**Hand-over note: corded polisher for a DIY chain**

The chain wants a mains-powered rotary polisher for people who look after their own cars and boats. They polish paintwork with a bonnet, then fit a sanding disc and take down filler with the same tool. The chain expects 60,000 a year.

**Work**
- It takes the chain's 180 mm hook-backed bonnets and discs. The spindle is M14, so that their other pads fit too.
- Pad speed is adjustable, from 700 rpm or slower up to at least 2,700 rpm. It must never pass 3,400 rpm, even lifted off the work, because paint burns.
- 1.5 Nm at the pad for 20 minutes at a time, and 3 Nm for moments when it catches. People do sand on one edge.
- 50 hours of running without service.

**Handling**
- No more than 3.5 kg without the cord.
- Left- and right-handers use it without refitting anything.
- Either grip takes 130 N, downwards or fore and aft.
- One person changes the pad without tools. If something has to be held down for that, 20 N of thumb force is the limit.
- It keeps running without a finger on the switch, and stops after one squeeze and release.

**Packing**
- Ready to use, with the pad on and not counting the cord, it fits a space 530 mm long, 200 mm wide and 210 mm high.

**Surroundings**
- Home garages at 5 to 40 °C, with sanding dust and wet compound.
- 230 V, 50 Hz, Class II (no earth), to EN 62841-1 and its part for disc sanders and polishers.

**Price**
- It sells at about €90, so the factory cost has to stay below €32, packed. The buyer will give up refinement before he gives up that figure.

The designer's answer:

Positions are in mm from the point where the motor's axis (X, towards the rear) crosses the spindle's axis (Z, up).

**1. What the pad and the hands ask for**
- I size the drive for 1.75 Nm at 3,000 rpm: 1.75 × 314 rad/s = 550 W. A small brushed motor loses about half its input, so it takes 1,100 W.
- A catch of 3 Nm at the rim, with friction of 0.5, means 3 / (0.09 × 0.5) = 67 N on one edge.
- Fifty hours at 3,000 rpm is 9 million turns, so bending in the spindle and pad is a fatigue load.

**2. A motor light enough to hold**
- An induction motor on 50 Hz turns at 3,000 rpm at most and must give the full 1.75 Nm itself.
- A universal motor at 19,700 rpm behind a 6.57 : 1 gear gives 0.27 Nm. Its stator and armature weigh 1.28 kg.
- Motor mass goes roughly with torque, so the induction motor would weigh about 8 kg against a limit of 3.5 kg.

**3. Lying down, not standing up**
- An upright motor would save the angle gear. But the spindle bearing's top is already 62 mm above the work, and the motor is 153 mm long over its bearings. That is 215 mm before any gear or cover, and the limit is 210 mm.
- So the motor lies along the body and drives the spindle through one spiral bevel stage, 7 teeth to 46.
- The pinion is cut on the bought armature's shaft. The crown gear is pressed from powder and hardened. A cut gear would be stronger, but the €32 decides.
- A shim under the crown gear sets the mesh, which has 0.16 mm of backlash by design.

**4. Holding the spindle square**
- A 6202 ball bearing in the lower cover takes thrust, and an HK0808 needle bearing steadies the top.
- The spindle is case-hardening steel. Its weakest section is the 11 mm relief above the thread: 67 N × 90 mm / 131 mm³ = 46 MPa of bending, or some 140 MPa at its sharp corners; the steel endures about 400 MPa.
- Gear case and both covers are aluminium, and their bearing seats are machined after casting, so that the gears keep their places.

**5. A pad that yields but does not fold**
- Rubber alone would fold up under edge sanding. A 130 × 5 mm steel core carries the load, and the last 25 mm of rim is rubber only, to spare the paint.
- The M14 nut is welded to the core, and both are moulded in. Working torque tightens the thread.
- The weld sets the core's thickness. With 3 mm I estimate a stress range of 59 MPa beside it at 1.75 Nm on one edge, and about 100 MPa at 3 Nm. Such a weld lasts 9 million turns only up to some 40 MPa, and if it cracks the pad can fly off. With 5 mm it sees 100 × (3/5)² = 36 MPa even at 3 Nm.

**6. Loosening the pad without a spanner**
- Two spanners would be cheapest, but the brief rules them out.
- A thumb cap pushes a pin 4.5 mm down, 3.3 mm of it into one of three holes in the crown gear.
- The return spring has about 1 N/mm. It gives 6 N at rest and 11 N pressed.

**7. A front grip for either hand**
- A 110 mm stick on one side of the 40 mm half-width head reaches 150 mm out. With the pad's 90 mm on the other side that makes 240 mm, over the 200 mm limit, and it has to be moved for left-handers.
- A loop over the head serves both hands and is 151 mm wide, inside the pad's width.
- A fore-and-aft push gives 130 N × 92 mm = 12 Nm about its two M8 screws. Nylon creeps under a screw, so friction alone is not trusted. The eyes of a nylon arch sit between loop and gear case, keyed to both by 15° wedges that the screws draw tight.
- The same creep slackens the screws, and plain ones may back out and free the grip. So they are bought with a patch of thread lock.

**8. Air past the hot parts, live parts away from metal**
- Air enters through five slots on each side of the rear handle, the nearest 200 mm behind the spindle and 110 mm beyond the pad's rim; how much dust they draw in is to be tested. It passes the controller, commutator and stator, and the fan blows it out above and below the head.
- The motor housing and handle are flame-retardant glass-filled nylon, which insulates and weighs half as much as aluminium.
- Between commutator and rear bearing lie 8.5 mm and a 28 mm insulating washer.

**9. Speed that holds when the pad lifts off**
- A triac controller in the handle works out the speed from the motor current and the firing angle. A magnet and pickup would be more exact, but add parts and cost. The chip and current sensor are not in the model yet.
- The trigger switch is bought with its lock-on latch.

**10. A handle that closes every time**
- Wiring needs open access, so the handle is two halves with five screws.
- The bosses lie up to 187 mm apart, and mouldings scatter. Only one round socket (8.15 mm) and one slot locate the far half. The other three sockets are 8.8 mm, clear of their 8 mm bosses.

**Making, at 60,000 a year**
- *Die cast aluminium, then machined:* gear case, lower cover, inner cover. Draft of 1.5 to 2° and 0.5 mm of stock on the joint faces that are machined.
- *Turned, milled, hardened, ground:* spindle.
- *Pressed powder, hardened, bore ground:* crown gear. Teeth and lock holes come out of the press tool.
- *Cold headed:* lock pin, pad nut. Steps that only get smaller towards one end.
- *Stamped or folded:* retainer, pad core, brush boxes, heat sink.
- *Injection moulded:* motor housing, handle halves, loop, arch, fan, shroud, brush holders, trigger and small parts. Walls near 2.5 mm on the large shells, ribs along the pull.
- *Moulded rubber or TPE:* pad, bearing cup, cord sleeve, top grip.
- *Other processes:* hook sheet and name plates are die-cut, springs coiled, and the controller board etched, soldered and varnished.
- *Bought:* stator, armature, brushes, bearings, switch, potentiometer, triac, cord, screws.

**Assembly**
1. Put the bearing cup, stator and shroud into the motor housing.
2. Build fan, washer, bearings and inner cover onto the armature and slide it in. The 41 mm rotor passes the shroud's 44 mm opening.
3. Grease the lock pin, but not the knurl that holds its cap. Fit needle bearing, lock pin, spring and cap to the gear case, and screw it on.
4. Grease the gears and screw the finished spindle unit in from below.
5. Fit the brush holders.
6. Put on the left handle half, then controller, switch, sleeve and cord. Wire them.
7. Add the top grip, close the right half, then fit arch, loop and pad.

**Check against the brief**
- *180 mm accessories, M14:* met. Pad 180 mm, 12.5 mm of full thread.
- *Speed:* the top setting is 19,700 × 7/46 = 3,000 rpm. The lowest speed and the lifted-off limit depend on firmware: to be tested. If the pad passes 3,400 rpm, the pickup must go in. A shorted triac escapes any firmware, so a cut-out against that has to be worked out.
- *1.5 Nm for 20 minutes, 3 Nm peaks:* to be tested. The sintered teeth are the weak point. The pad nut's weld belongs in the test too, because its 36 MPa at 3 Nm is an estimate and lies close to the 40 MPa it can bear. If the teeth fail, the gear must be cut from steel; if the weld does, the core must be thicker.
- *50 hours:* to be tested. The brushes can wear 6 mm.
- *Mass:* not shown yet. The estimate of 3.2 kg is less than a tenth below the 3.5 kg limit, so the pieces must be weighed.
- *Packing space:* met, 504 × 180 × 184 mm in 530 × 200 × 210 mm.
- *Either hand:* met for loop, trigger and dial, with nothing to refit. The lock-on button is on the left side only, where a right hand's thumb lies; a left-hander has to press it with a finger: to be tested.
- *130 N on the grips:* to be tested. The loop has no metal sleeves under its screws, so they will lose some tension. The thread lock keeps them from backing out, but does not restore the tension. If the loop works loose, disc springs must replace the wave washers.
- *Pad change without tools:* met; after a 3 Nm catch it takes 3 / 0.09 = 33 N at the rim. *20 N on the cap:* to be tested. I expect 16 N at the cap's end with a greased pin; a dry pin pressed there would take more than 25 N. Measure it again after 50 hours in dust and compound; if it then passes 20 N, the cap must end nearer the pin, because a softer spring could leave the pin in the gear.
- *Runs unheld, stops after a squeeze:* met by the switch's latch. There is no brake, so the pad coasts.
- *Class II and EN 62841:* to be tested. The cord's flexing test matters, because a cord that breaks at the handle can bare a live wire. So the sleeve stands out the trade's five cord diameters, 5 × 7 = 35 mm, and narrows towards its end. One of 11 mm would pack shorter, but let the cord bend too sharply.
- *5 to 40 °C, dust and compound:* to be tested. The triac's heat sink relies on the fan's draught, which is weakest at low speed: work out the triac's temperature there at 40 °C, and enlarge the sink if it runs too hot.
- *€32:* not costed; quotes for pieces, assembly and packing are needed before release. The sintered gear, the sensing without a pickup and the plain loop serve it.
- *Tooling:* some moulds have steep shut-offs and some mouldings have sharp inside corners, to be settled with the toolmaker.

design.py (build123d, millimetres) builds the pieces and their assembly, and ends with product, the parts list, where each made piece names the folder of its shop programs. Its other words: bodies: what moves as one, the first standing still; joins: how the copies of a body hold; joints: a tree, each at 0 in the pose drawn; after: joints that move first; holds_by: the pair that keeps a setting, or hand, or load; flexible: thin and springy; stops: copies that meet at the end of a range; couples: gears, screws, belts and cables; springs: their two ends; cables: drawn only; order: each copy with the way it comes from, and how far; show: about six seconds of the product at work; stands: false if it is held, hung or bolted down; comes_out: pulls right out; yearly: how many are made in a year; spec: the ratings, loads, sizes and flows of such a product. Part 1 of 3:

FILE: design.py
"""Corded rotary polisher, 1100 W, 180 mm pad. Housings share one datum: the point where the motor's axis (X) meets the spindle's (Z)."""
import functools
import math

from build123d import *

DATUM_HEIGHT = 79
WALL, DRAFT, CAST_DRAFT, STOCK = 2.5, 0.7, 2, 0.5
X, Y, Z = Vector(1, 0, 0), Vector(0, 1, 0), Vector(0, 0, 1)
SIDES = (-1, 1)

# Pad and spindle; heights from the datum
PAD_D, HOOK_D, HOOK_T, HUB_D, HUB_TOP = 180, 178, 1.5, 32, -55
NUT_D, NUT_FLATS, NUT_TOP = 22, 19, -50
NUT_LENGTH, NUT_FLANGE_D, NUT_FLANGE_T, PAD_HOLE = 21.5, 28, 3, 16
CORE_D, CORE_T, CORE_HOLE = 130, 5, 16  # the pad's steel core; its thickness spares the nut's weld
CORE_HOLES = [(46 * math.cos(k * math.tau / 10), 46 * math.sin(k * math.tau / 10)) for k in range(10)]  # the rubber keys through them
NUT_Z = DATUM_HEIGHT + NUT_TOP - NUT_LENGTH - HOOK_T  # above the pad's face
THREAD_D, THREAD_PITCH, THREAD_END = 14, 2, -68  # M14 x 2 polisher spindle
RELIEF_D, RELIEF_LENGTH = 11, 4
COLLAR_D, SPINDLE_FLATS, FLATS_TOP, FLATS_RUN_OUT = 18, 16, -39, 4
SPINDLE_BEARING, FRONT_BEARING, REAR_BEARING, NEEDLE = (15, 35, 11), (12, 32, 10), (8, 22, 7), (8, 12, 8)  # 6202, 6201, 608, HK0808
SPINDLE_SEAT, FRONT_SEAT, NEEDLE_SEAT = SPINDLE_BEARING[1] - 0.015, FRONT_BEARING[1] - 0.015, NEEDLE[1] - 0.04  # M7 for the ball bearings
GEAR_BORE, GEAR_FIT, GEAR_FIT_TOP, GEAR_SEAT_TOP, NEEDLE_Z = 12, 0.02, -9, -2.5, -1
SHIM = (12.1, 18, 0.3)  # DIN 988 12 x 18; 0.1 to 0.5 thick, chosen by gauge to set the mesh
CLIP_GROOVE_D, CLIP_GROOVE_W, CLIP_LUG, CLIP_HOLE = 11.5, 1.1, 3.3, 1.7  # DIN 471 12 x 1
KEY_D, KEY_W, KEY_H, KEY_DEPTH, KEY_Z = 10, 3, 3.7, 2.5, -11.8  # DIN 6888 3 x 3.7

# Spiral bevel gears; the pinion is cut on the armature's shaft, and its left hand thrusts it out of mesh
MODULE, PINION_TEETH, CROWN_TEETH, PRESSURE_ANGLE, SPIRAL_ANGLE = 1.1, 7, 46, 22.5, 35
SHIFT, ADDENDUM, TIP_ROOM, THICKEN, BACKLASH, TOE = 0.4, 0.9, 0.25, 0.15, 0.16, 0.7
CROWN_R, PINION_R = MODULE * CROWN_TEETH / 2, MODULE * PINION_TEETH / 2
CROWN_HEEL, CROWN_UP = Vector(CROWN_R, 0, -PINION_R), Vector(PINION_R, 0, CROWN_R).normalized()
CROWN_D, GEAR_HUB_D, GEAR_BACK, GEAR_WEB = 51.2, 19, -12, -6
PINION_TOOTH = MODULE * (math.pi / 2 + 2 * SHIFT * math.tan(math.radians(PRESSURE_ANGLE)) + THICKEN)  # thickness on the pitch circle

# Gear head. Rows are (x, bottom, top, half width, fullness)
SPLIT_Z, COVER_T, COVER_BOSS_D, COVER_BOTTOM, COVER_REAR = -20, 3, 55, -34, 33
COVER_NECK_D, COVER_NECK_END, NOTCH_W, NOTCH_H = 22.5, -40, 5, 3
SPIGOT_D, SPIGOT_PLAY, SPIGOT_TOP = 53.5, 0.04, -17.5
BEARING_TOP = SPIGOT_TOP + 0.1  # the ring stands proud, so that the retainer clamps it
SPINDLE_BEARING_Z, GEAR_HUB_Z = BEARING_TOP - SPINDLE_BEARING[2], BEARING_TOP + SHIM[2]
COVER_SCREWS = [(x * 21.3, y * 21.3) for x in SIDES for y in SIDES]
COVER_WASHER, LOOP_WASHER = (4.1, 7.6, 0.9), (8.4, 16, 0.5)  # DIN 127 M4 and DIN 137 M8, drawn flat
RETAINER_TAP, COVER_TAP = 9, 10.5  # depths of thread
RETAINER_D, RETAINER_BORE, RETAINER_HOLE, RETAINER_T = 52, 30, 4.5, 1.2
RETAINER_SCREWS = [(21.7 * math.cos(k * math.tau / 3), 21.7 * math.sin(k * math.tau / 3)) for k in range(3)]
HEAD_PLAN = [(-30, -6, 6), (-29.4, 1, 13), (-27.6, 5, 20), (-24, 7.5, 25), (-18, 9.5, 28), (-10.5, 11, 29.2), (-3, 12, 29.6), (4, 13, 29.9), (11, 14.5, 30.4), (17, 17.5, 31.8), (22, 20.6, 33.3), (28, 22, 34.4), (35, 22.9, 35.2)]  # x, top, half width
HEAD = [(x, 2 * SPLIT_Z - top, top, half, 4.6) for x, top, half in HEAD_PLAN]
RIDGE = [(-26, -4, 4.5, 6, 3), (-21, -4, 10.6, 12, 3), (-12, -4, 13.4, 16.5, 3.2), (-2, -4, 15.2, 20, 3.4), (8, -4, 16.8, 22.5, 3.6), (16, -4, 17.8, 24, 3.6), (23, -4, 18.4, 25, 3.6)]
ARROW, ARROW_RISE = [(-10, 3.2), (3, 3.6), (3, 2.6), (9, 4.3), (3, 6), (3, 5), (-10, 4.6)], 0.7  # y, z; the way the spindle turns
FLANGE_X, CASE_REAR, HOUSING_X = 34, 42, 45
FLANGE = (-38.5, 38.5, 38.5, (2.7, 3.8))
CASE_SCREWS = [(s * y, z) for s in SIDES for y, z in ((24.5, 33.5), (29, -28.6))]
CASE_SCREW_X, LUG_D, CASE_BOSS_D = 37, 10.4, 8.6
BROW_X, BROW_LEAN = 25, 15
CASE_VENTS = [(0, 26, 31, 4.6), (0, 32.3, 24, 3), (0, -29, 34, 6)]  # y, z, width, height
FRONT_BEARING_X, HUB_SPIGOT_D = 35, 38
HANDLE_X, BOSS_Y, BOSS_D, BOSS_THREAD = 25.5, 40.2, 16, 14.5

# Spindle lock
BUTTON_X, BUTTON_AXES, BUTTON_TOP, BUTTON_SLOPE, RIM_TOP = -9, (13, 7.5), 21.7, 8, 17.2
BUTTON_UP = Vector(-math.tan(math.radians(BUTTON_SLOPE)), 0, 1)
LOCK_X, LOCK_BORE, LOCK_STEM_BORE, LOCK_PLAY, LOCK_STROKE = -13.2, 6, 5, 0.15, 4.5
LOCK_TIP, LOCK_GUIDE, LOCK_STOP, LOCK_NECK_D, WELL_Z, BUTTON_SEAT = -4.8, -4, 7, 4, 10, 19
LOCK_SPRING = dict(wire=0.7, outer=10.5, active_coils=2.5, free_length=15, fitted_length=BUTTON_SEAT - WELL_Z)

# Arch and loop handle
ARCH = [(8, -42, 42, 42.5, 2.5), (46, -42.7, 42.7, 43.2, 2.75)]
ARCH_FRONT, ARCH_LEAN, EYE_D, EYE_INNER, EYE_Y = 14.5, 15, 29, 35, 44
ARCH_WINDOW = [(36.5, -20), (35.5, 23.5), (23.5, 23.5), (20, 32), (0, 35.5)]
LOOP_HALF, LOOP_HEIGHT, LOOP_LEAN, CORNER_R = 63, 92, 4, 20
LEG_D, BAR_D, LOOP_WELL_D, LOOP_SEAT_Y = 25, 27, 17.5, 52.5
CHANNEL_W, TONGUE_W, TONGUE_H = 19, 17.5, 4.5
WEDGE_ANGLE, WEDGE_FIT = 15, 0.06  # pads and tongues are wedges, which the loop's screws draw tight

# Motor housing and motor
COLLAR_END, SEAM_X = 63, 153
TUBE = [(COLLAR_END, -38.3, 38.3, 37.5, 2.55), (SEAM_X, -37.4, 37.4, 36.6, 2.55)]
PLATE_X, PLATE_SIZE, PLATE_Y, PLATE_T, PLATE_R = 114, (56, 28, 3), 36.4, 0.5, 85
NECK_X, NECK_STEP, NECK_END, NECK_D, HOOK_Y = 158.5, 181, 191, 31, 29
THROAT_D, BRIDGE_BORE, RAIL_Z = 42, 33, 10.2  # the open bridge round the commutator
LEAD_HOLE = (21, 17)
TIE_X, TIE_Z, TIE_T, TIE_D, SCREW_BOSS_D = 166, 27.5, 4, 13.4, 8  # the lugs that the handle is screwed through
STATOR_RIBS = [a + k for a in (27, 58, 122, 153) for k in (0, 180)]
STATOR_X, STATOR_LENGTH, STATOR_D, STATOR_FLATS, STATOR_SCREW_Y, COIL_OVERHANG = 82, 50, 66, 58, 27.5, 14
ROTOR_D, AIR_GAP, COMMUTATOR_D, SHAFT_D, SHAFT_FLAT = 41, 0.5, 26, 15, 6.5
FAN_X, FAN_D, FAN_W, FAN_BLADES, SHROUD_D = 50, 59, 12, 18, 67.6
FAN_NOSE = FAN_X - FRONT_BEARING_X - FRONT_BEARING[2] - 0.3
CUP_D, CUP_FLOOR, CUP_TAB, CUP_TABS = 26, 1, 2, 3
COMMUTATOR_END, INSULATION_D, BARRIER_D, BARRIER_T = 172.5, 11, 28, 1.5  # 8.5 from live copper to the rear bearing
BRUSH_X, BRUSH, HOLDER_W, HOLDER_Y, HOLDER_END, HOLDER_SCREW_X = 166.5, (10, 6, 11.5), 15, 26, 33, 180
BRUSH_END = COMMUTATOR_D / 2 + BRUSH[2]
BOX, BOX_T, BOX_SEAM, BOX_START = (BRUSH[0] + 0.1, BRUSH[1] + 0.1), 0.5, 2.4, COMMUTATOR_D / 2 + 2
BLADE_W, BLADE_END = 2.8, 17  # DIN 46244 2.8 x 0.5 tabs
BRUSH_SPRING = dict(wire=0.4, outer=5.5, active_coils=8, free_length=19.5, fitted_length=HOLDER_END - 1.5 - BRUSH_END)

# Rear handle
HANDLE = [(SEAM_X + 0.1, -37.6, 37.6, 36.8, 2.55), (165, -37.6, 38.3, 36.7, 2.55), (177, -37.2, 38.7, 36.3, 2.55), (189, -35.8, 38.5, 34.8, 2.55), (201, -33.2, 38.2, 31.8, 2.55),
          (212, -29.3, 37.9, 27.5, 2.55), (223, -24.2, 37.6, 23, 2.5), (235, -20.6, 37.3, 19.8, 2.5), (248, -19.8, 37, 18.6, 2.5), (261, -20.4, 36.3, 18.5, 2.5),
          (274, -22, 35.2, 18.5, 2.5), (287, -24.2, 33.7, 18.5, 2.5), (300, -26.8, 31.7, 18.5, 2.5), (312, -30.6, 29.3, 18.5, 2.5), (323, -37, 26.8, 18.5, 2.5),
          (334, -44, 24, 18.5, 2.5), (345, -46, 20.8, 18.2, 2.5), (356, -43, 16.2, 17, 2.4), (364, -36.5, 10.5, 14.8, 2.3), (370, -28, 4, 12, 2.2), (374.5, -22.3, -1, 10, 2), (379, -20.5, -2.5, 9, 2)]
HANDLE_SCREWS = [(TIE_X, TIE_Z), (TIE_X, -TIE_Z), (240.5, 22.5), (312, 5.5), (343, -32.5)]  # from the far side
SOCKET_D, SOCKET_CLEAR, SOCKET_DEPTH, HANDLE_HOLE = SCREW_BOSS_D + 0.15, SCREW_BOSS_D + 0.8, 1.5, 4.8  # in the far half, for the near half's bosses and the screws
HANDLE_VENTS = [(200, -7, 22, 1), (207, -6, 22, 1), (327, -23, 6, 2.5), (334.5, -23, 6, 2.5), (342, -23, 6, 2.5)]  # x, bottom, top, bow
VENT_W = 3.4
SWELL_X, SWELL_TOP, SWELL_R, SWELL_W = 172, 40, 34, 18  # the soft ridge behind the seam
GRIP_LINE = [(237, 44), (248, 34.5), (266, 28), (300, 23.3), (333, 17), (345, 17.5), (352, 24)]
GRIP_X, GRIP_NECK, GRIP_LIP, GRIP_LIP_T, GRIP_RIBS = 296, (90, 21), 2, 1.6, 6
SWITCH_AT, SWITCH_TILT = (248, -8), 10
SWITCH_FRONT, SWITCH_REAR, SWITCH_H, SWITCH_W, TRIGGER_STROKE, PEG_X = -15, 23, 22, 18, 6, 7
TERMINALS = (8, 16)  # heights on the switch
TRIGGER_FRONT, TRIGGER_REAR, TRIGGER_W, TRIGGER_BOTTOM = -24, 33, 14, -23.5
LEDGE_X, LEDGE_W, LEDGE_T = (-11.5, -3), 17, 1.6  # the trigger's ledges
LOCK_ON_AT, LOCK_ON_D, LOCK_ON_Y, LOCK_ON_STROKE = (-7, 5), 14, 17, 3
LOCK_ON_FLANGE_D, LOCK_ON_SHOULDER = 16.2, 15.7
DIAL_AT, DIAL_D, DIAL_W, DIAL_RIBS = (212, 24.5), 28, 7, 36
CORD_Z, CORD_D, SLEEVE_D, SLEEVE_X, SLEEVE_END = -11.5, 7, 14.5, 365, 414  # stands out five cord diameters
CLAMP_X, CLAMP_PITCH, CLAMP_Y, CLAMP_T, CLAMP_GAP = 356, 17, 3, 3.5, 5.2

# Speed controller, about the dial's axis; its y points down in the product
BOARD_Y, BOARD_T = -12.1, 1.6
BOARD = [(-21, -6), (10, -6), (18, 8), (18, 33), (-3, 47.5), (-18, 55), (-31.5, 55), (-31.5, 41), (-20, 41)]
BOARD_SCREWS = [(-17, -2), (4, 35)]  # the second also holds the heat sink's foot
POT_PINS, POT_LUGS = [(-5, 10), (0, 10), (5, 10)], [(-8.5, 0), (8.5, 0)]
TRIAC_PINS = [(-11.5, 23), (-6, 23), (-0.5, 23)]
WIRE_PADS = {"live": (-28.5, 45.5), "neutral": (-28.5, 52.3), "motor": (-16.5, 16), "return": (-23.5, 52.3)}
TAB_Y, TAB_T, TAB_HOLE = 26.2, 1.3, 17.5
SINK_W, SINK_LEG, SINK_HOLE, SINK_T, FOOT_W = 28, 22, 3.4, 1.5, 8
FOOT_X, FOOT_DROP, FOOT_REACH = BOARD_SCREWS[1][0] - TRIAC_PINS[1][0], TAB_HOLE - BOARD_T, BOARD_SCREWS[1][1] - TAB_Y - SINK_T


def post(d, length, at, way, draft=DRAFT):
    """A round boss or core pin, d across at its start, that narrows by the draft."""
    return Solid.make_cone(d / 2, d / 2 - length * math.tan(math.radians(draft)), length, Plane(at, z_dir=way)) if draft else Solid.make_cylinder(d / 2, length, Plane(at, z_dir=way))


def slab(xs, ys, zs):
    return Solid.make_box(*(abs(b - a) for a, b in (xs, ys, zs)), Plane((min(xs), min(ys), min(zs))))


def section(x, bottom, top, half, n, halved):
    """An oval across X (n: 2 an ellipse, 5 nearly square; a pair for above and below), or its near half, drafted from the parting and run on past it."""
    mid, tall, points = (bottom + top) / 2, (top - bottom) / 2, []
    for k in range(-halved, 17 + halved):
        s, c = math.sin(k * math.pi / 16), math.cos(k * math.pi / 16)
        power = n[c < 0] if isinstance(n, tuple) else n
        r = (abs(s) ** power + abs(c) ** power) ** (-1 / power)
        points.append(Vector(x, -half * r * s, mid + (tall - 0.02 * halved * half * r * s) * r * c))
    near = Edge.make_spline(points, [Y * way * half * math.pi / 16 for way in SIDES], parameters=list(range(len(points))), scale=False)
    return Wire([near, Edge.make_line(points[-1], points[0]) if halved else near.mirror(Plane.XZ)])


def skin(rows, wall=0, halved=False):
    """A smooth body through the rows, or the room that lies a wall inside it."""
    sections = []
    for k, (x, *sizes, n) in enumerate(rows):
        a, b = rows[max(k - 1, 0)], rows[min(k + 1, len(rows) - 1)]
        inset = [way * wall * math.hypot(1, (b[i] - a[i]) / (b[0] - a[0])) for i, way in ((1, 1), (2, -1), (3, -1))]
        sections.append(section(x, *(size + step for size, step in zip(sizes, inset)), n, halved))
    return Solid.make_loft(sections)


def flange(x0, x1, inset0=0, inset1=0):
    """The outline that gear case, inner cover and motor housing share, with its two upper screw lugs."""
    bottom, top, half, n = FLANGE
    plate = skin([(x, bottom + inset, top - inset, half - inset, n) for x, inset in ((x0, inset0), (x1, inset1))])
    lugs = [Solid.make_cone(LUG_D / 2 - inset0, LUG_D / 2 - inset1, x1 - x0, Plane((x0, y, z), z_dir=X)) for y, z in CASE_SCREWS if z > 0]
    return plate.fuse(*lugs)


def turned(profile, axis=Axis.Z):
    """A body of revolution from (radius, place along the axis)."""
    points = [(r, 0, h) if axis == Axis.Z else (h, 0, r) for r, h in profile]
    return Solid.revolve(Face(Wire.make_polygon(points)), 360, axis)


def lobe(d, length, half, draft=DRAFT, wedge=0):
    """A bar across Y that is round in front and runs back along X, growing with the draft; its flanks close in over the last wedge of each end."""
    rise = math.tan(math.radians(draft))
    with BuildPart() as bar:
        with BuildSketch(Plane.XZ):
            with BuildLine():
                Polyline((0, d / 2), (length, d / 2 + rise * length), (length, -d / 2 - rise * length), (0, -d / 2))
                ThreePointArc((0, -d / 2), (0.1 - d / 2, 0), (0, d / 2))
            make_face()
        extrude(amount=half + 1, both=True)
        for s in SIDES:
            split(bisect_by=Plane((0, s * half, 0), z_dir=(math.tan(math.radians(DRAFT)), -s, 0)))
            for flank in SIDES if wedge else ():
                split(bisect_by=Plane((0, s * (half - wedge), flank * d / 2), z_dir=(rise, -s * math.tan(math.radians(WEDGE_ANGLE)), -flank)))
    return bar.part


# ---------- Pad and spindle ----------
def make_hook_sheet():
    with BuildPart() as sheet:
        with BuildSketch():
            Circle(HOOK_D / 2)
            Circle(PAD_HOLE / 2, mode=Mode.SUBTRACT)
        extrude(amount=HOOK_T)
    return sheet.part


def nut_profile():
    r, flange_r = NUT_D / 2, NUT_FLANGE_D / 2
    return [(flange_r, 0), (flange_r, NUT_FLANGE_T), (r, NUT_FLANGE_T + 1), (r, NUT_LENGTH - 1), (r - 1, NUT_LENGTH)]


def make_pad_nut(bore=THREAD_D):
    with BuildPart() as nut:
        with BuildSketch(Plane.XZ):
            Polygon((bore / 2, 0), *nut_profile(), (bore / 2, NUT_LENGTH), align=None)
        revolve(axis=Axis.Z)
        Box(NUT_FLATS, 2 * NUT_FLANGE_D, 2 * NUT_LENGTH, mode=Mode.INTERSECT)
    return nut.part


def make_pad_core():
    with BuildPart() as core:
        with BuildSketch():
            Circle(CORE_D / 2)
            Circle(PAD_HOLE / 2, mode=Mode.SUBTRACT)
            with Locations(CORE_HOLES):
                Circle(CORE_HOLE / 2, mode=Mode.SUBTRACT)
        extrude(amount=CORE_T)
    return core.part


def pad_insert(bore=THREAD_D):
    """The nut, welded on the core."""
    return Pos(0, 0, NUT_Z) * make_pad_nut(bore) + Pos(0, 0, NUT_Z - CORE_T) * make_pad_core()


def pad_rubber():
    r, top = PAD_D / 2, DATUM_HEIGHT + HUB_TOP - HOOK_T
    with BuildPart() as pad:
        with BuildSketch(Plane.XZ) as profile:
            with BuildLine():
                Polyline((HUB_D / 2 + 0.5, 17), (HUB_D / 2, top), (PAD_HOLE / 2, top), (PAD_HOLE / 2, 0), (r - 0.6, 0))
                ThreePointArc((r - 0.6, 0), (r, 1.5), (r - 3, 3.5))
                Spline((r - 3, 3.5), (CORE_D / 2, 6.9), (26, 12.5), (HUB_D / 2 + 0.5, 17), tangents=[(-1, 0.05), (-0.3, 1)])
            make_face()
            fillet(profile.vertices().group_by(Axis.Y)[-1].sort_by(Axis.X)[-1], 3)
        revolve(axis=Axis.Z)
    return pad.part


def make_pad():
    with BuildPart() as pad:
        add(pad_rubber())
        add(pad_insert(0), mode=Mode.SUBTRACT)
    return pad.part


def spindle_profile(stock=0):
    """(radius, height) from the thread's end up; stock is left on the three ground seats."""
    thread, relief, collar = THREAD_D / 2, RELIEF_D / 2, COLLAR_D / 2
    seat, gear, lead, tip = (d / 2 + stock for d in (SPINDLE_BEARING[0] + 0.01, GEAR_BORE + GEAR_FIT, GEAR_BORE - 0.04, NEEDLE[0] - 0.004))  # the needles run on h5
    top = NEEDLE_Z + NEEDLE[2]
    return [(thread - 1.5, THREAD_END), (thread, THREAD_END + 1.5), (thread, NUT_TOP - RELIEF_LENGTH), (relief, NUT_TOP - RELIEF_LENGTH), (relief, NUT_TOP), (collar, NUT_TOP),
            (collar, SPINDLE_BEARING_Z), (seat, SPINDLE_BEARING_Z), (seat, SPIGOT_TOP - 1), (seat - 0.5, SPIGOT_TOP - 0.5), (gear, SPIGOT_TOP - 0.5), (gear, GEAR_FIT_TOP), (lead, GEAR_FIT_TOP + 0.5),
            (lead, GEAR_SEAT_TOP - 0.5), (lead - 0.5, GEAR_SEAT_TOP), (tip, GEAR_SEAT_TOP), (tip, top - 0.6), (tip - 0.6, top)]


KEY_Y = GEAR_BORE / 2 - KEY_DEPTH + KEY_D / 2  # centre of the key's arc


def make_spindle():
    with BuildPart() as spindle:
        with BuildSketch(Plane.XZ):
            Polygon((0, THREAD_END), *spindle_profile(), (0, NEEDLE_Z + NEEDLE[2]), align=None)
            with Locations((CLIP_GROOVE_D / 2, GEAR_WEB)):
                Rectangle(1, CLIP_GROOVE_W, align=Align.MIN, mode=Mode.SUBTRACT)
        revolve(axis=Axis.Z)
        with BuildSketch(Plane.YZ):  # spanner flats
            with Locations([(s * (SPINDLE_FLATS / 2 + FLATS_RUN_OUT), FLATS_TOP - 10) for s in SIDES]):
                SlotCenterToCenter(20, 2 * FLATS_RUN_OUT, rotation=90)
        extrude(amount=COLLAR_D / 2, both=True, mode=Mode.SUBTRACT)
        add(post(KEY_D, KEY_W, (-KEY_W / 2, KEY_Y, KEY_Z), X, 0), mode=Mode.SUBTRACT)
    return spindle.part

def crown_holes(stock=0, bottom=SPIGOT_TOP, top=0, play=0):
    """The bore with its keyway, and three holes for the lock pin."""
    keyway = slab((-KEY_W / 2, KEY_W / 2), (0, GEAR_BORE / 2 + KEY_H - KEY_DEPTH + 0.2), (bottom, top))
    return [post(GEAR_BORE - 2 * stock + play, top - bottom, (0, 0, bottom), Z, 0).fuse(keyway), *(Rot(0, 0, 120 * k) * post(LOCK_BORE + 0.3 + play, top - bottom, (LOCK_X, 0, bottom), Z, 0) for k in range(3))]


def spiral(point):
    """The angle by which a tooth of the pinion has wound on, at this point's distance from the apex."""
    cone = CROWN_HEEL.length
    return math.degrees(math.log(cone / point.length) * math.tan(math.radians(SPIRAL_ANGLE)) * cone / PINION_R)

def make_crown_gear(stock=0):
    """The teeth stand on a cone whose apex is the datum. They are pressed to shape in place of being cut"""
    slope, tip, root = math.tan(math.radians(PRESSURE_ANGLE)), (ADDENDUM - SHIFT) * MODULE, -(ADDENDUM + SHIFT + TIP_ROOM) * MODULE
    edge = CROWN_HEEL + CROWN_UP * tip
    gap = [CROWN_HEEL + CROWN_UP * h + Y * s * ((PINION_TOOTH + BACKLASH) / 2 + h * slope) for s, h in ((-1, root), (1, root), (1, tip + 0.2), (-1, tip + 0.2))]
    sections = [Rot(0, 0, spiral(gap[2] * f) * PINION_TEETH / CROWN_TEETH) * Wire.make_polygon([p * f for p in gap]) for f in (TOE - 0.07 + k * 0.11 for k in range(5))]
    with BuildPart() as gear:
        with BuildSketch(Plane.XZ):
            Polygon((0, GEAR_HUB_Z), (GEAR_HUB_D / 2, GEAR_HUB_Z), (GEAR_HUB_D / 2, GEAR_BACK), (CROWN_D / 2, GEAR_BACK), (CROWN_D / 2, GEAR_WEB), (CROWN_R, GEAR_WEB), (edge.X * 0.98, edge.Z * 0.98),
                    (edge.X * (TOE + 0.01), edge.Z * (TOE + 0.01)), (edge.X * TOE - 0.2, GEAR_WEB), (0, GEAR_WEB), align=None)
        revolve(axis=Axis.Z)
        with PolarLocations(0, CROWN_TEETH):
            add(Solid.make_loft(sections), mode=Mode.SUBTRACT)
        add(crown_holes(stock), mode=Mode.SUBTRACT)
    return gear.part


def pinion_teeth(scale_by):
    """The involute outline, scaled toward the apex and wound on along the spiral; at the heel one tooth points down."""
    angle = math.radians(PRESSURE_ANGLE)
    base, tip, root = PINION_R * math.cos(angle), PINION_R + (ADDENDUM + SHIFT) * MODULE, PINION_R - (ADDENDUM - SHIFT + TIP_ROOM) * MODULE
    involute = lambda a: math.tan(a) - a
    half = lambda r: PINION_TOOTH / (2 * PINION_R) + involute(angle) - involute(math.acos(base / r))
    flank = [(root, half(base))] + [(r, half(r)) for r in (base + (tip - base) * f for f in (0.05, 0.3, 0.65, 1))]

    def point(r, a):
        straight = Vector(CROWN_R, 0, -r) * scale_by
        return straight.rotate(Axis.X, math.degrees(a) + spiral(straight))

    edges, step = [], math.tau / PINION_TEETH
    for k in range(PINION_TEETH):
        left, right = ([point(r, k * step + s * a) for r, a in flank] for s in SIDES)
        edges += [Edge.make_spline(left), Edge.make_line(left[-1], right[-1]), Edge.make_spline(right[::-1]), Edge.make_line(right[0], point(root, (k + 1) * step - flank[0][1]))]
    return Wire(edges)


def make_retainer():
    with BuildPart() as retainer:
        with BuildSketch():
            Circle(RETAINER_D / 2)
            Circle(RETAINER_BORE / 2, mode=Mode.SUBTRACT)
            with Locations(RETAINER_SCREWS):
                Circle(RETAINER_HOLE / 2, mode=Mode.SUBTRACT)
        extrude(amount=RETAINER_T)
    return retainer.part


# ---------- Gear head ----------
@functools.cache
def lower_cover_casting():
    under, top, seat = SPLIT_Z - COVER_T, SPIGOT_TOP + STOCK, SPINDLE_BEARING[1] / 2 - 0.3
    plan = [(HEAD_PLAN[0][0] - 0.1, 0), *((x, half) for x, _, half in HEAD_PLAN[1:8]), (15, 29.6), (24, 26), (31, 18.5), (COVER_REAR, 0)]
    with BuildPart() as cover:
        for z, f in ((under, 0.996), (SPLIT_Z + STOCK, 1)):
            with BuildSketch(Plane.XY.offset(z)):
                with BuildLine():
                    Spline([(x * f, y * f) for x, y in plan], tangents=[(0, 1), (0, -1)])
                    mirror(about=Plane.XZ)
                make_face()
        loft()
        add(turned([(0, COVER_NECK_END), (COVER_NECK_D / 2, COVER_NECK_END), (COVER_NECK_D / 2 + 0.3, COVER_BOTTOM - 1.5), (15.5, COVER_BOTTOM - 1.5), (16, COVER_BOTTOM),
                    (COVER_BOSS_D / 2 - 1.3, COVER_BOTTOM), (COVER_BOSS_D / 2 - 0.3, COVER_BOTTOM + 1), (COVER_BOSS_D / 2, under), (SPIGOT_D / 2 + STOCK, SPLIT_Z), (SPIGOT_D / 2 + STOCK - 0.1, top), (0, top)]))
        add([post(9.4, under - COVER_BOTTOM + 1, (x, y, COVER_BOTTOM - 1), Z, 1.5) for x, y in COVER_SCREWS], mode=Mode.SUBTRACT)  # room for the screw heads
        add([post(4.5, COVER_T + 1, (x, y, under), Z, -CAST_DRAFT) for x, y in COVER_SCREWS], mode=Mode.SUBTRACT)
        add([post(3.1, RETAINER_TAP + 1.5, (x, y, top), -Z, 1.5) for x, y in RETAINER_SCREWS], mode=Mode.SUBTRACT)
        add(turned([(0, top), (seat, top), (seat - 0.4, SPINDLE_BEARING_Z + 0.3), (14.5, SPINDLE_BEARING_Z + 0.3), (14.3, COVER_BOTTOM + 1.5),
                    (COLLAR_D / 2 + 0.4, COVER_BOTTOM + 1.5), (COLLAR_D / 2 + 0.65, COVER_NECK_END), (0, COVER_NECK_END)]), mode=Mode.SUBTRACT)
        with BuildSketch(Plane.XY.offset(COVER_NECK_END)):  # notches let slung compound out of the neck
            with PolarLocations(COVER_NECK_D / 2, 3):
                Rectangle(6, NOTCH_W)
        extrude(amount=NOTCH_H, taper=CAST_DRAFT, mode=Mode.SUBTRACT)
        with BuildSketch(Plane.XY.offset(top)):
            with PolarLocations(0, 3):
                SlotArc(Edge.make_circle(22.4, start_angle=16, end_angle=104), 4)
        extrude(amount=COVER_BOTTOM + 3.5 - top, taper=CAST_DRAFT, mode=Mode.SUBTRACT)
    return cover.part


def tapped(d, core, thread, at, way, pitch):
    return [post(d, thread, at, way, 0), post(core, thread + 2 * pitch, at, way, 0)]


def make_lower_cover():
    with BuildPart() as cover:
        add(lower_cover_casting())
        add(turned([(50, SPLIT_Z), ((SPIGOT_D - SPIGOT_PLAY) / 2, SPLIT_Z), ((SPIGOT_D - SPIGOT_PLAY) / 2, SPIGOT_TOP), (SPINDLE_SEAT / 2, SPIGOT_TOP),
                    (SPINDLE_SEAT / 2, SPINDLE_BEARING_Z), (0, SPINDLE_BEARING_Z), (0, 0), (50, 0)]), mode=Mode.SUBTRACT)
        for x, y in RETAINER_SCREWS:
            add(tapped(4, 3.3, RETAINER_TAP, (x, y, SPIGOT_TOP), -Z, 0.7), mode=Mode.SUBTRACT)
    return cover.part


@functools.cache
def gear_chamber():
    """The room that the slide from below forms, less the cored bosses of the needle bearing and the lock pin."""
    bottom, r = SPLIT_Z - STOCK, SPIGOT_D / 2 - 0.3
    with BuildPart() as room:
        with BuildSketch(Plane.XZ) as dome:
            Polygon((0, bottom), (r, bottom), (r - 0.7, 4), (0, 8.5), align=None)
            fillet(dome.vertices().sort_by_distance((r, 4, 0))[0], 6)
        revolve(axis=Axis.Z)
        with BuildSketch(Plane.XY.offset(bottom)):
            with Locations((19, 0)):
                RectangleRounded(22, 31, 5)
        add(extrude(amount=40, taper=1.5, mode=Mode.PRIVATE).split(Plane((8, 0, 11.5), z_dir=(0.28, 0, -1))))
        with BuildSketch(Plane.XY.offset(bottom)):
            with Locations((10, 0)):
                RectangleRounded(14, 55, 3)
        add(extrude(amount=30, taper=1.5, mode=Mode.PRIVATE) & skin(HEAD, 3))
        add(post(17, 12, (0, 0, NEEDLE_Z), Z, -CAST_DRAFT), mode=Mode.SUBTRACT)
        with BuildSketch(Plane.XY.offset(LOCK_GUIDE)):  # the pin's guide reaches down inside the crown's teeth, and ends above the circlip's lugs
            SlotArc(Edge.make_circle(-LOCK_X - 0.5, start_angle=170, end_angle=190), 9)
        extrude(amount=NEEDLE_Z - LOCK_GUIDE + 11, taper=-CAST_DRAFT, mode=Mode.SUBTRACT)
        add([post(NEEDLE[1] - 0.8, NEEDLE[2], (0, 0, NEEDLE_Z), Z, CAST_DRAFT), post(LOCK_STEM_BORE - 0.4, LOCK_STOP - LOCK_GUIDE, (LOCK_X, 0, LOCK_GUIDE), Z, CAST_DRAFT)])
    return room.part


@functools.cache
def case_pockets():
    """What the core from behind forms: the way for the pinion, air ducts with their slots, screw holes and lightening pockets."""
    rear = Plane.YZ.offset(CASE_REAR + STOCK)
    with BuildPart() as room:
        add(post(HUB_SPIGOT_D - 0.6, rear.origin.X - FRONT_BEARING_X - 0.3, rear.origin, -X, CAST_DRAFT))
        with BuildSketch(rear):  # four pads are left to hold the bearing's outer ring
            Circle(HUB_SPIGOT_D / 2 - 1.2)
            with PolarLocations(17, 4, 45):
                RectangleRounded(7, 5, 1.5, mode=Mode.SUBTRACT)
        extrude(amount=27 - rear.origin.X, taper=1.5)
        add([post(6.5, 14, (rear.origin.X, s * 17.8, 17.6), -X, CAST_DRAFT) for s in SIDES])
        for y, z, width, height, front in [(0, 0, 34, 20, 19), (0, 28.6, 35, 13.6, BROW_X + 6), (0, -28.5, 40, 13, CASE_SCREW_X), *((s * 28.5, 0, 13, 40, CASE_SCREW_X) for s in SIDES),
                                           *((s * y, *rest) for s in SIDES for y, *rest in ((27.5, -11.5, 7.5, 9, 25), (24, -14.5, 13, 6.4, 26), (26, 10.5, 7.5, 9, 24)))]:
            with BuildSketch(rear):
                with Locations((y, z)):
                    RectangleRounded(width, height, min(width, height) * 0.45)
            extrude(amount=front - rear.origin.X, taper=CAST_DRAFT)
        for y, z, width, height in CASE_VENTS:
            front = BROW_X - 1 if z > 0 else FLANGE_X
            with BuildSketch(Plane.YZ.offset(front)):
                with Locations((y, z)):
                    RectangleRounded(width - 0.5, height - 0.5, 1)
            extrude(amount=8 if z > 0 else 4, taper=-CAST_DRAFT)
        add([post(4.5, 6, (CASE_SCREW_X, y, z), X, -CAST_DRAFT) & slab((0, rear.origin.X), (-50, 50), (-50, 50)) for y, z in CASE_SCREWS])
    return room.part


def cover_leads():
    return [post(3.2, COVER_TAP + 3.5, (x, y, SPLIT_Z - STOCK), Z, 1.5) for x, y in COVER_SCREWS]


def boss_leads():
    return [post(6.4, BOSS_THREAD + 3, (HANDLE_X, s * (BOSS_Y + 1), 0), -s * Y, 1.5) for s in SIDES]


def oval(grow, z, sloping=False):
    """The lock button's outline, seen from above."""
    up = BUTTON_UP if sloping else Z
    plane = Plane((BUTTON_X, 0, z), x_dir=Y.cross(up), z_dir=up)
    return Wire([Edge.make_ellipse((BUTTON_AXES[0] + grow) * up.length, BUTTON_AXES[1] + grow, plane, start, start + 180) for start in (0, 180)])


@functools.cache
def gear_case_casting():
    rear = CASE_REAR + STOCK
    with BuildPart() as arrow:
        with BuildSketch(Plane.YZ.offset(-32)):
            Polygon(*ARROW, align=None)
        extrude(amount=8)
        add(Pos(-ARROW_RISE, 0, 0) * skin(HEAD), mode=Mode.INTERSECT)
    with BuildPart() as case:
        add(skin(HEAD))
        add([skin(RIDGE), arrow.part])
        split(bisect_by=Plane.XY.offset(SPLIT_Z - STOCK))
        add(flange(FLANGE_X, rear, 0.3))
        add(skin([(BROW_X - 2, 0, 37, 23, 3.4), (FLANGE_X + 1, 0, 37.6, 23.6, 3.4)]).split(Plane((BROW_X, 0, 22), z_dir=(1, 0, -math.tan(math.radians(BROW_LEAN))))))
        add(lobe(BOSS_D, rear - HANDLE_X, BOSS_Y, 1.5, TONGUE_H).moved(Pos(HANDLE_X, 0, 0)))  # pads for the loop handle
        add(Solid.make_loft([oval(3.4, 5), oval(2.4, RIM_TOP - 0.7, True), oval(1.7, RIM_TOP, True)], True))
        add(Solid.make_loft([oval(0.3, WELL_Z), oval(0.7, RIM_TOP + 3)], True), mode=Mode.SUBTRACT)
        add([post(LUG_D + 0.4, 16, (CASE_SCREW_X, y, z), -X, -1.5) for y, z in CASE_SCREWS], mode=Mode.SUBTRACT)
        add([gear_chamber(), case_pockets(), *cover_leads(), *boss_leads()], mode=Mode.SUBTRACT)
    return case.part


def make_gear_case():
    with BuildPart() as case:
        add(gear_case_casting())
        add([slab((-40, COVER_REAR + 0.5), (-45, 45), (SPLIT_Z - 1, SPLIT_Z)), slab((CASE_REAR, 50), (-50, 50), (-50, 50))], mode=Mode.SUBTRACT)
        add(post(SPIGOT_D, SPIGOT_TOP - SPLIT_Z + 0.5, (0, 0, SPLIT_Z), Z, 0), mode=Mode.SUBTRACT)
        add(post(NEEDLE_SEAT, NEEDLE[2] + 1, (0, 0, NEEDLE_Z), Z, 0), mode=Mode.SUBTRACT)
        add([post(LOCK_STEM_BORE, 15, (LOCK_X, 0, 0), Z, 0), post(LOCK_BORE, LOCK_STOP - LOCK_GUIDE + 1, (LOCK_X, 0, LOCK_STOP), -Z, 0)], mode=Mode.SUBTRACT)
        add(post(HUB_SPIGOT_D, 10, (FRONT_BEARING_X, 0, 0), X, 0), mode=Mode.SUBTRACT)
        for x, y in COVER_SCREWS:
            add(tapped(4, 3.3, COVER_TAP, (x, y, SPLIT_Z), Z, 0.7), mode=Mode.SUBTRACT)
        for s in SIDES:
            add(tapped(8, 6.8, BOSS_THREAD + 1, (HANDLE_X, s * (BOSS_Y + 1), 0), -s * Y, 1.25), mode=Mode.SUBTRACT)
    return case.part


def bore_row(x, inset=0):
    """The motor housing's inside, which narrows toward the back."""
    (x0, _, top0, half0, n), (x1, _, top1, half1, _) = TUBE
    f = (x - x0) / (x1 - x0)
    top, half = top0 + f * (top1 - top0) - WALL - inset, half0 + f * (half1 - half0) - WALL - inset
    return x, -top, top, half, n


@functools.cache
def inner_cover_casting():
    face, back, hub_x = CASE_REAR - STOCK, HOUSING_X + WALL, FRONT_BEARING_X + 0.3 - STOCK
    with BuildPart() as cover:
        add(flange(face, HOUSING_X, 0, 0.1))
        add(skin([bore_row(HOUSING_X, 0.1), bore_row(back, 0.2)]))  # enters the motor housing
        add([post(64, WALL, (HOUSING_X, 0, 0), X, -CAST_DRAFT), *(post(CASE_BOSS_D + 0.4, WALL, (HOUSING_X, y, z), X, -CAST_DRAFT) for y, z in CASE_SCREWS)], mode=Mode.SUBTRACT)
        add(turned([(12.5, back), (HUB_SPIGOT_D / 2, back), (HUB_SPIGOT_D / 2 + 0.6, HOUSING_X), (HUB_SPIGOT_D / 2 + 0.6, face), (HUB_SPIGOT_D / 2 + 0.35, hub_x), (12.5, hub_x)], Axis.X))
        add(turned([(0, hub_x), (FRONT_BEARING[1] / 2 - 0.3, hub_x), (FRONT_BEARING[1] / 2 - 0.7, HOUSING_X - 0.3), (13, HOUSING_X - 0.3), (12.8, back), (0, back)], Axis.X), mode=Mode.SUBTRACT)
        with BuildSketch(Plane.YZ.offset(face)):
            with PolarLocations(0, 2):
                SlotArc(Edge.make_circle(27, start_angle=55, end_angle=125), 8.5)
            with Locations(CASE_SCREWS):
                Circle(2.4)
        extrude(amount=HOUSING_X - face, taper=-CAST_DRAFT, mode=Mode.SUBTRACT)
    return cover.part


def make_inner_cover():
    with BuildPart() as cover:
        add(inner_cover_casting())
        seat_end, hub_x = FRONT_BEARING_X + FRONT_BEARING[2], FRONT_BEARING_X + 0.3
        add(turned([(0, 30), (50, 30), (50, CASE_REAR), ((HUB_SPIGOT_D - SPIGOT_PLAY) / 2, CASE_REAR), ((HUB_SPIGOT_D - SPIGOT_PLAY) / 2, hub_x), (FRONT_SEAT / 2, hub_x), (FRONT_SEAT / 2, seat_end), (0, seat_end)], Axis.X), mode=Mode.SUBTRACT)
    return cover.part


def lock_pin_profile():
    """The thick end enters the gear; its shoulder is the upper stop."""
    r, stem, top, neck = (LOCK_BORE - LOCK_PLAY) / 2, (LOCK_STEM_BORE - LOCK_PLAY) / 2, BUTTON_SEAT, WELL_Z + LOCK_STROKE
    return [(0, LOCK_TIP), (r - 0.5, LOCK_TIP), (r, LOCK_TIP + 0.5), (r, LOCK_STOP), (stem, LOCK_STOP),
            (stem, neck - 0.5), (LOCK_NECK_D / 2, neck), (LOCK_NECK_D / 2, top - 0.4), (LOCK_NECK_D / 2 - 0.3, top), (0, top)]


def make_lock_pin():
    with BuildPart() as pin:
        with BuildSketch(Plane.XZ):
            Polygon(*lock_pin_profile(), align=None)
        revolve(axis=Axis.Z)
    return pin.part


def make_lock_button():
    bottom = WELL_Z + LOCK_STROKE
    with BuildPart() as button:
        add(Solid.make_loft([oval(0, bottom), oval(-0.15, BUTTON_TOP - 0.8, True), oval(-0.4, BUTTON_TOP - 0.25, True), oval(-1, BUTTON_TOP, True)], True))
        add(Solid.make_loft([oval(-1.2, bottom), oval(-1.35, BUTTON_TOP - 1.4, True)], True), mode=Mode.SUBTRACT)
        add(post(LOCK_SPRING["outer"] + 1.3, 3, (LOCK_X, 0, BUTTON_SEAT), Z, 0).split(Plane((BUTTON_X, 0, BUTTON_TOP - 0.9), z_dir=BUTTON_UP), Keep.BOTTOM))  # the spring's seat
        add(post(7.8, BUTTON_SEAT - bottom, (LOCK_X, 0, bottom), Z, -DRAFT))
        add(post(LOCK_NECK_D - 0.08, BUTTON_SEAT - bottom, (LOCK_X, 0, bottom), Z, 0), mode=Mode.SUBTRACT)  # pressed onto the pin's knurl
    return button.part


def make_spring(wire, outer, fitted_length, **_):
    with BuildPart() as spring:
        with BuildSketch():
            Circle(outer / 2)
            Circle(outer / 2 - wire, mode=Mode.SUBTRACT)
        extrude(amount=fitted_length)
    return spring.part


# ---------- Arch and loop handle ----------
LOOP_PLACE = Pos(HANDLE_X, 0, 0) * Rot(0, LOOP_LEAN, 0)


def blisters(d):
    """They cover the gear case's upper screws."""
    rear = ARCH[-1][0]
    with BuildPart() as blister:
        with BuildSketch(Plane.XY):
            with BuildLine():
                Polyline((rear - 8, d / 2 - 0.15), (rear, d / 2), (rear, 0), (rear - 8 - d * 0.5, 0))
                EllipticalCenterArc((rear - 8, 0), d * 0.5, d / 2 - 0.15, start_angle=90, arc_size=90)
            make_face()
        revolve(axis=Axis.X)
    return [Pos(0, y, z) * Rot(math.copysign(130, y) + 90, 0, 0) * blister.part for y, z in CASE_SCREWS if z > 0]


def arch_front(back=0):
    return Plane((ARCH_FRONT + back, 0, 0), z_dir=(1, 0, -math.tan(math.radians(ARCH_LEAN))))


def eye(s):
    return lobe(EYE_D, ARCH[-1][0] - HANDLE_X, EYE_Y + 0.5).moved(Pos(HANDLE_X, 0, 0)) & slab((0, 50), (s * EYE_INNER, s * EYE_Y), (-20, 20))


def eye_holes(s):
    """The screw's hole, and a groove that cores the eye out under the loop's end."""
    with BuildPart() as holes:
        add(post(9, EYE_Y + TONGUE_H + 0.5 - BOSS_Y, (HANDLE_X, s * (EYE_Y + TONGUE_H + 0.3), 0), -s * Y))
        with BuildSketch(Plane((HANDLE_X, s * EYE_Y, 0), x_dir=X, z_dir=-s * Y)):
            SlotArc(Edge.make_circle((EYE_D + BOSS_D) / 4, start_angle=68, end_angle=292), 2)
        extrude(amount=5, taper=1)
    return holes.part


@functools.cache
def arch_room():
    with BuildPart() as room:
        add(skin(ARCH, WALL).split(arch_front(WALL)))
        add(blisters(15.5))
        split(bisect_by=Plane.XY)
        add([slab((0, 50), (s * EYE_INNER, s * 50), (-1, 20)).split(Plane((HANDLE_X, 0, EYE_D / 2 - 0.5), z_dir=(-0.015, 0, -1))) for s in SIDES], mode=Mode.SUBTRACT)
        with BuildSketch(Plane.YZ.offset(5)):
            Polygon(*ARCH_WINDOW, *((-y, z) for y, z in ARCH_WINDOW[-2::-1]), align=None)
        extrude(amount=FLANGE_X - 5, taper=-DRAFT)
        with Locations((HANDLE_X, 0, 0)):  # the eyes are keyed on the gear case's pads, and clear its flange
            behind = slab((FLANGE_X - HANDLE_X - 0.4, 25), (-50, 50), (-20, 20))
            add([lobe(BOSS_D - WEDGE_FIT, 22, BOSS_Y, 1.5, TONGUE_H), lobe(EYE_D + 4, 22, FLANGE[2] + 0.3) & behind, (lobe(EYE_D + 4, 22, BOSS_Y) & behind) - lobe(BOSS_D + 7, 23, 60, -DRAFT)])
    return room.part

def make_arch():
    with BuildPart() as tongues:  # they key the loop and carry its screws' squeeze
        add(lobe(TONGUE_W, 12.5, EYE_Y + TONGUE_H, wedge=TONGUE_H))
        add([slab((-20, 20), (1 - EYE_Y, EYE_Y - 1), (-20, 20)), slab((7, 10), (-60, 60), (-6, 6))], mode=Mode.SUBTRACT)
    with BuildPart() as arch:
        add(skin(ARCH).split(arch_front()))
        add(blisters(20.5))
        split(bisect_by=Plane.XY.offset(4))
        add([eye(s) for s in SIDES])
        add(arch_room(), mode=Mode.SUBTRACT)
        add(LOOP_PLACE * tongues.part)
        add([eye_holes(s) for s in SIDES], mode=Mode.SUBTRACT)
    return arch.part

def loop_screw_hole():
    with BuildPart() as hole:
        with BuildSketch(Plane((0, LOOP_SEAT_Y, 0), x_dir=-X, z_dir=Y)):
            Circle(LOOP_WELL_D / 2)
            with Locations((0, LOOP_WELL_D / 4)):
                RectangleRounded(LOOP_WELL_D - 0.4, LOOP_WELL_D / 2 - 0.4, 3.5)
        extrude(amount=30, taper=-DRAFT)
        add(post(9, LOOP_SEAT_Y - EYE_Y - TONGUE_H + 0.1, (0, LOOP_SEAT_Y, 0), -Y))
    return hole.part


def loop_path():
    """The centre line of the far half, from the eye to the middle of the bar."""
    with BuildLine(Plane.YZ) as path:
        elbow = JernArc((EYE_Y, 0), (1, 0), LOOP_HALF - EYE_Y, 90)
        leg = Line(elbow @ 1, (LOOP_HALF, LOOP_HEIGHT - CORNER_R))
        corner = JernArc(leg @ 1, (0, 1), CORNER_R, 90)
        Line(corner @ 1, (0, LOOP_HEIGHT))
    return path.wire()


@functools.cache
def loop_channel():
    # The back of the loop is cored out between cross ribs
    path, r = loop_path(), CHANNEL_W / 2
    with BuildPart() as channel:
        with BuildSketch(Plane(path @ 0, x_dir=X, z_dir=path % 0)):
            with BuildLine():
                Polyline((0, r), (16, r + 0.3), (16, -r - 0.3), (0, -r))
                ThreePointArc((0, -r), (-r, 0), (0, r))
            make_face()
        sweep(path=path)
        split(bisect_by=Plane((0, 0, LOOP_WELL_D / 2 + 2), z_dir=(0.02, 0, 1)))
        for place in (0.27, 0.43, 0.59, 0.73, 0.87, 1):
            with BuildSketch(Plane(path @ place + X * 17, x_dir=path % place, z_dir=-X)):
                Rectangle(1.8, 22)
            extrude(amount=28, taper=-DRAFT, mode=Mode.SUBTRACT)
        mirror(about=Plane.XZ)
    return channel.part


@functools.cache
def loop_body():
    path = loop_path()
    ring = lambda edge, f, d: Wire.make_circle(d / 2, Plane(edge @ f, x_dir=X, z_dir=edge % f))
    with BuildPart() as loop:
        for edge, start, end in zip(path.order_edges(), (EYE_D, LEG_D, LEG_D, BAR_D), (LEG_D, LEG_D, BAR_D, BAR_D)):
            steps = 6 if start != end else 1
            add(Solid.make_loft([ring(edge, k / steps, start + (end - start) * math.sin(k / steps * math.pi / 2) ** 2) for k in range(steps + 1)]))
        with BuildSketch(Plane.XY):  # draft on the end face
            Polygon((-16, 0), (16, 0), (16, EYE_Y + 0.3), (0, EYE_Y + 0.1), (-16, EYE_Y + 0.3), align=None)
        extrude(amount=16, both=True, mode=Mode.SUBTRACT)
        add([lobe(TONGUE_W - WEDGE_FIT, 20, EYE_Y + TONGUE_H, wedge=TONGUE_H), loop_screw_hole()], mode=Mode.SUBTRACT)
        mirror(about=Plane.XZ)
    return loop.part


def make_loop_handle():
    with BuildPart() as loop:
        add(loop_body())
        add(loop_channel(), mode=Mode.SUBTRACT)
    return loop.part


# ---------- Motor ----------
def plate_place(s):
    """The middle of a name plate's bed, which follows the housing's taper."""
    taper = (TUBE[0][3] - TUBE[1][3]) / (SEAM_X - COLLAR_END)
    return Location(Plane((PLATE_X, s * PLATE_Y, 0), x_dir=(1, -s * taper, 0), z_dir=(taper, s, 0)))


def plate_bed(rise=0):
    return post(2 * (PLATE_R + rise), 2 * PLATE_SIZE[0], (-PLATE_SIZE[0], 0, -PLATE_R), X, 0).rotate(Axis((0, 0, -PLATE_R), X), 180)


def plate_recess(s):
    with BuildPart() as recess:
        with BuildSketch(Plane.XY.offset(-2)):
            RectangleRounded(PLATE_SIZE[0] + 0.4, PLATE_SIZE[1] + 0.4, PLATE_SIZE[2] + 0.2)
        extrude(amount=15, taper=-5)
        add(plate_bed(), mode=Mode.SUBTRACT)
    return plate_place(s) * recess.part


def make_name_plate():
    with BuildPart() as plate:
        with BuildSketch():
            RectangleRounded(*PLATE_SIZE)
        extrude(amount=2, both=True)
        add(plate_bed(PLATE_T), mode=Mode.INTERSECT)
        add(plate_bed(), mode=Mode.SUBTRACT)
    return plate.part


def housing_sides(s):
    """What a side slide forms: the plate's recess, the groove for the handle's hook, the brush holder's window and screw hole, and on the near side the lugs' holes."""
    with BuildPart() as cuts:
        add(plate_recess(s))
        add(slab((SEAM_X, SEAM_X + 3), (s * HOOK_Y, s * 50), (-30, 30)))
        with BuildSketch(Plane((BRUSH_X, s * COMMUTATOR_D / 2, 0), x_dir=X, z_dir=s * Y)):
            Rectangle(HOLDER_W - 0.2, HOLDER_W - 0.2)
        extrude(amount=35, taper=-DRAFT)
        add(post(2.45, 9, (HOLDER_SCREW_X, s * HOLDER_Y, 0), -s * Y, 0.5))
        if s < 0:
            add([post(SCREW_BOSS_D + 0.3, 50, (x, 0, z), -Y, -DRAFT) for x, z in HANDLE_SCREWS[:2]])
    return cuts.part


def tie_lug(z):
    """The near handle's screw boss passes through it, and the screw clamps it between the halves."""
    r, slope = TIE_D / 2, math.tan(math.radians(0.55))
    with BuildPart() as lug:
        with BuildSketch(Plane.XZ):
            with BuildLine():
                Polyline((TIE_X, z + r - 0.1), (NECK_X, z + r), (NECK_X, z - r), (TIE_X, z - r + 0.1))
                ThreePointArc((TIE_X, z - r + 0.1), (TIE_X + r - 0.2, z), (TIE_X, z + r - 0.1))
            make_face()
        extrude(amount=TIE_T)
        split(bisect_by=Plane((NECK_X, 0, 0), z_dir=(-slope, -1, 0)))
        split(bisect_by=Plane((NECK_X, -TIE_T, 0), z_dir=(-slope, 1, 0)))
    return lug.part


@functools.cache
def housing_outside():
    ring, seat_end, boss_end = BRUSH_X + HOLDER_W / 2, BRUSH_X + HOLDER_W / 2 + WALL, HOLDER_SCREW_X + 3.3
    with BuildPart() as body:
        add(flange(HOUSING_X, COLLAR_END, 0, 0.3))
        add(skin([(COLLAR_END - 1, *TUBE[0][1:]), TUBE[1]]))
        add(skin([bore_row(SEAM_X, 0.15), bore_row(NECK_X, 0.25)]))
        add(turned([(0, NECK_X), (BRIDGE_BORE / 2 + WALL + 0.2, NECK_X), (BRIDGE_BORE / 2 + WALL, ring + 3), (NECK_D / 2 + 0.1, NECK_STEP), (NECK_D / 2, NECK_END), (0, NECK_END)], Axis.X))
        with BuildSketch(Plane.XZ):  # the bridge's two arms, which seat the brush holders
            Polygon((NECK_X, RAIL_Z + 0.2), (seat_end, RAIL_Z), (seat_end, 3.3), (boss_end, 3.2), (boss_end, -3.2), (seat_end, -3.3), (seat_end, -RAIL_Z), (NECK_X, -RAIL_Z - 0.2), align=None)
        extrude(amount=HOLDER_Y, both=True)
        add([tie_lug(s * TIE_Z) for s in SIDES])
        add([housing_sides(s) for s in SIDES], mode=Mode.SUBTRACT)
    return body.part
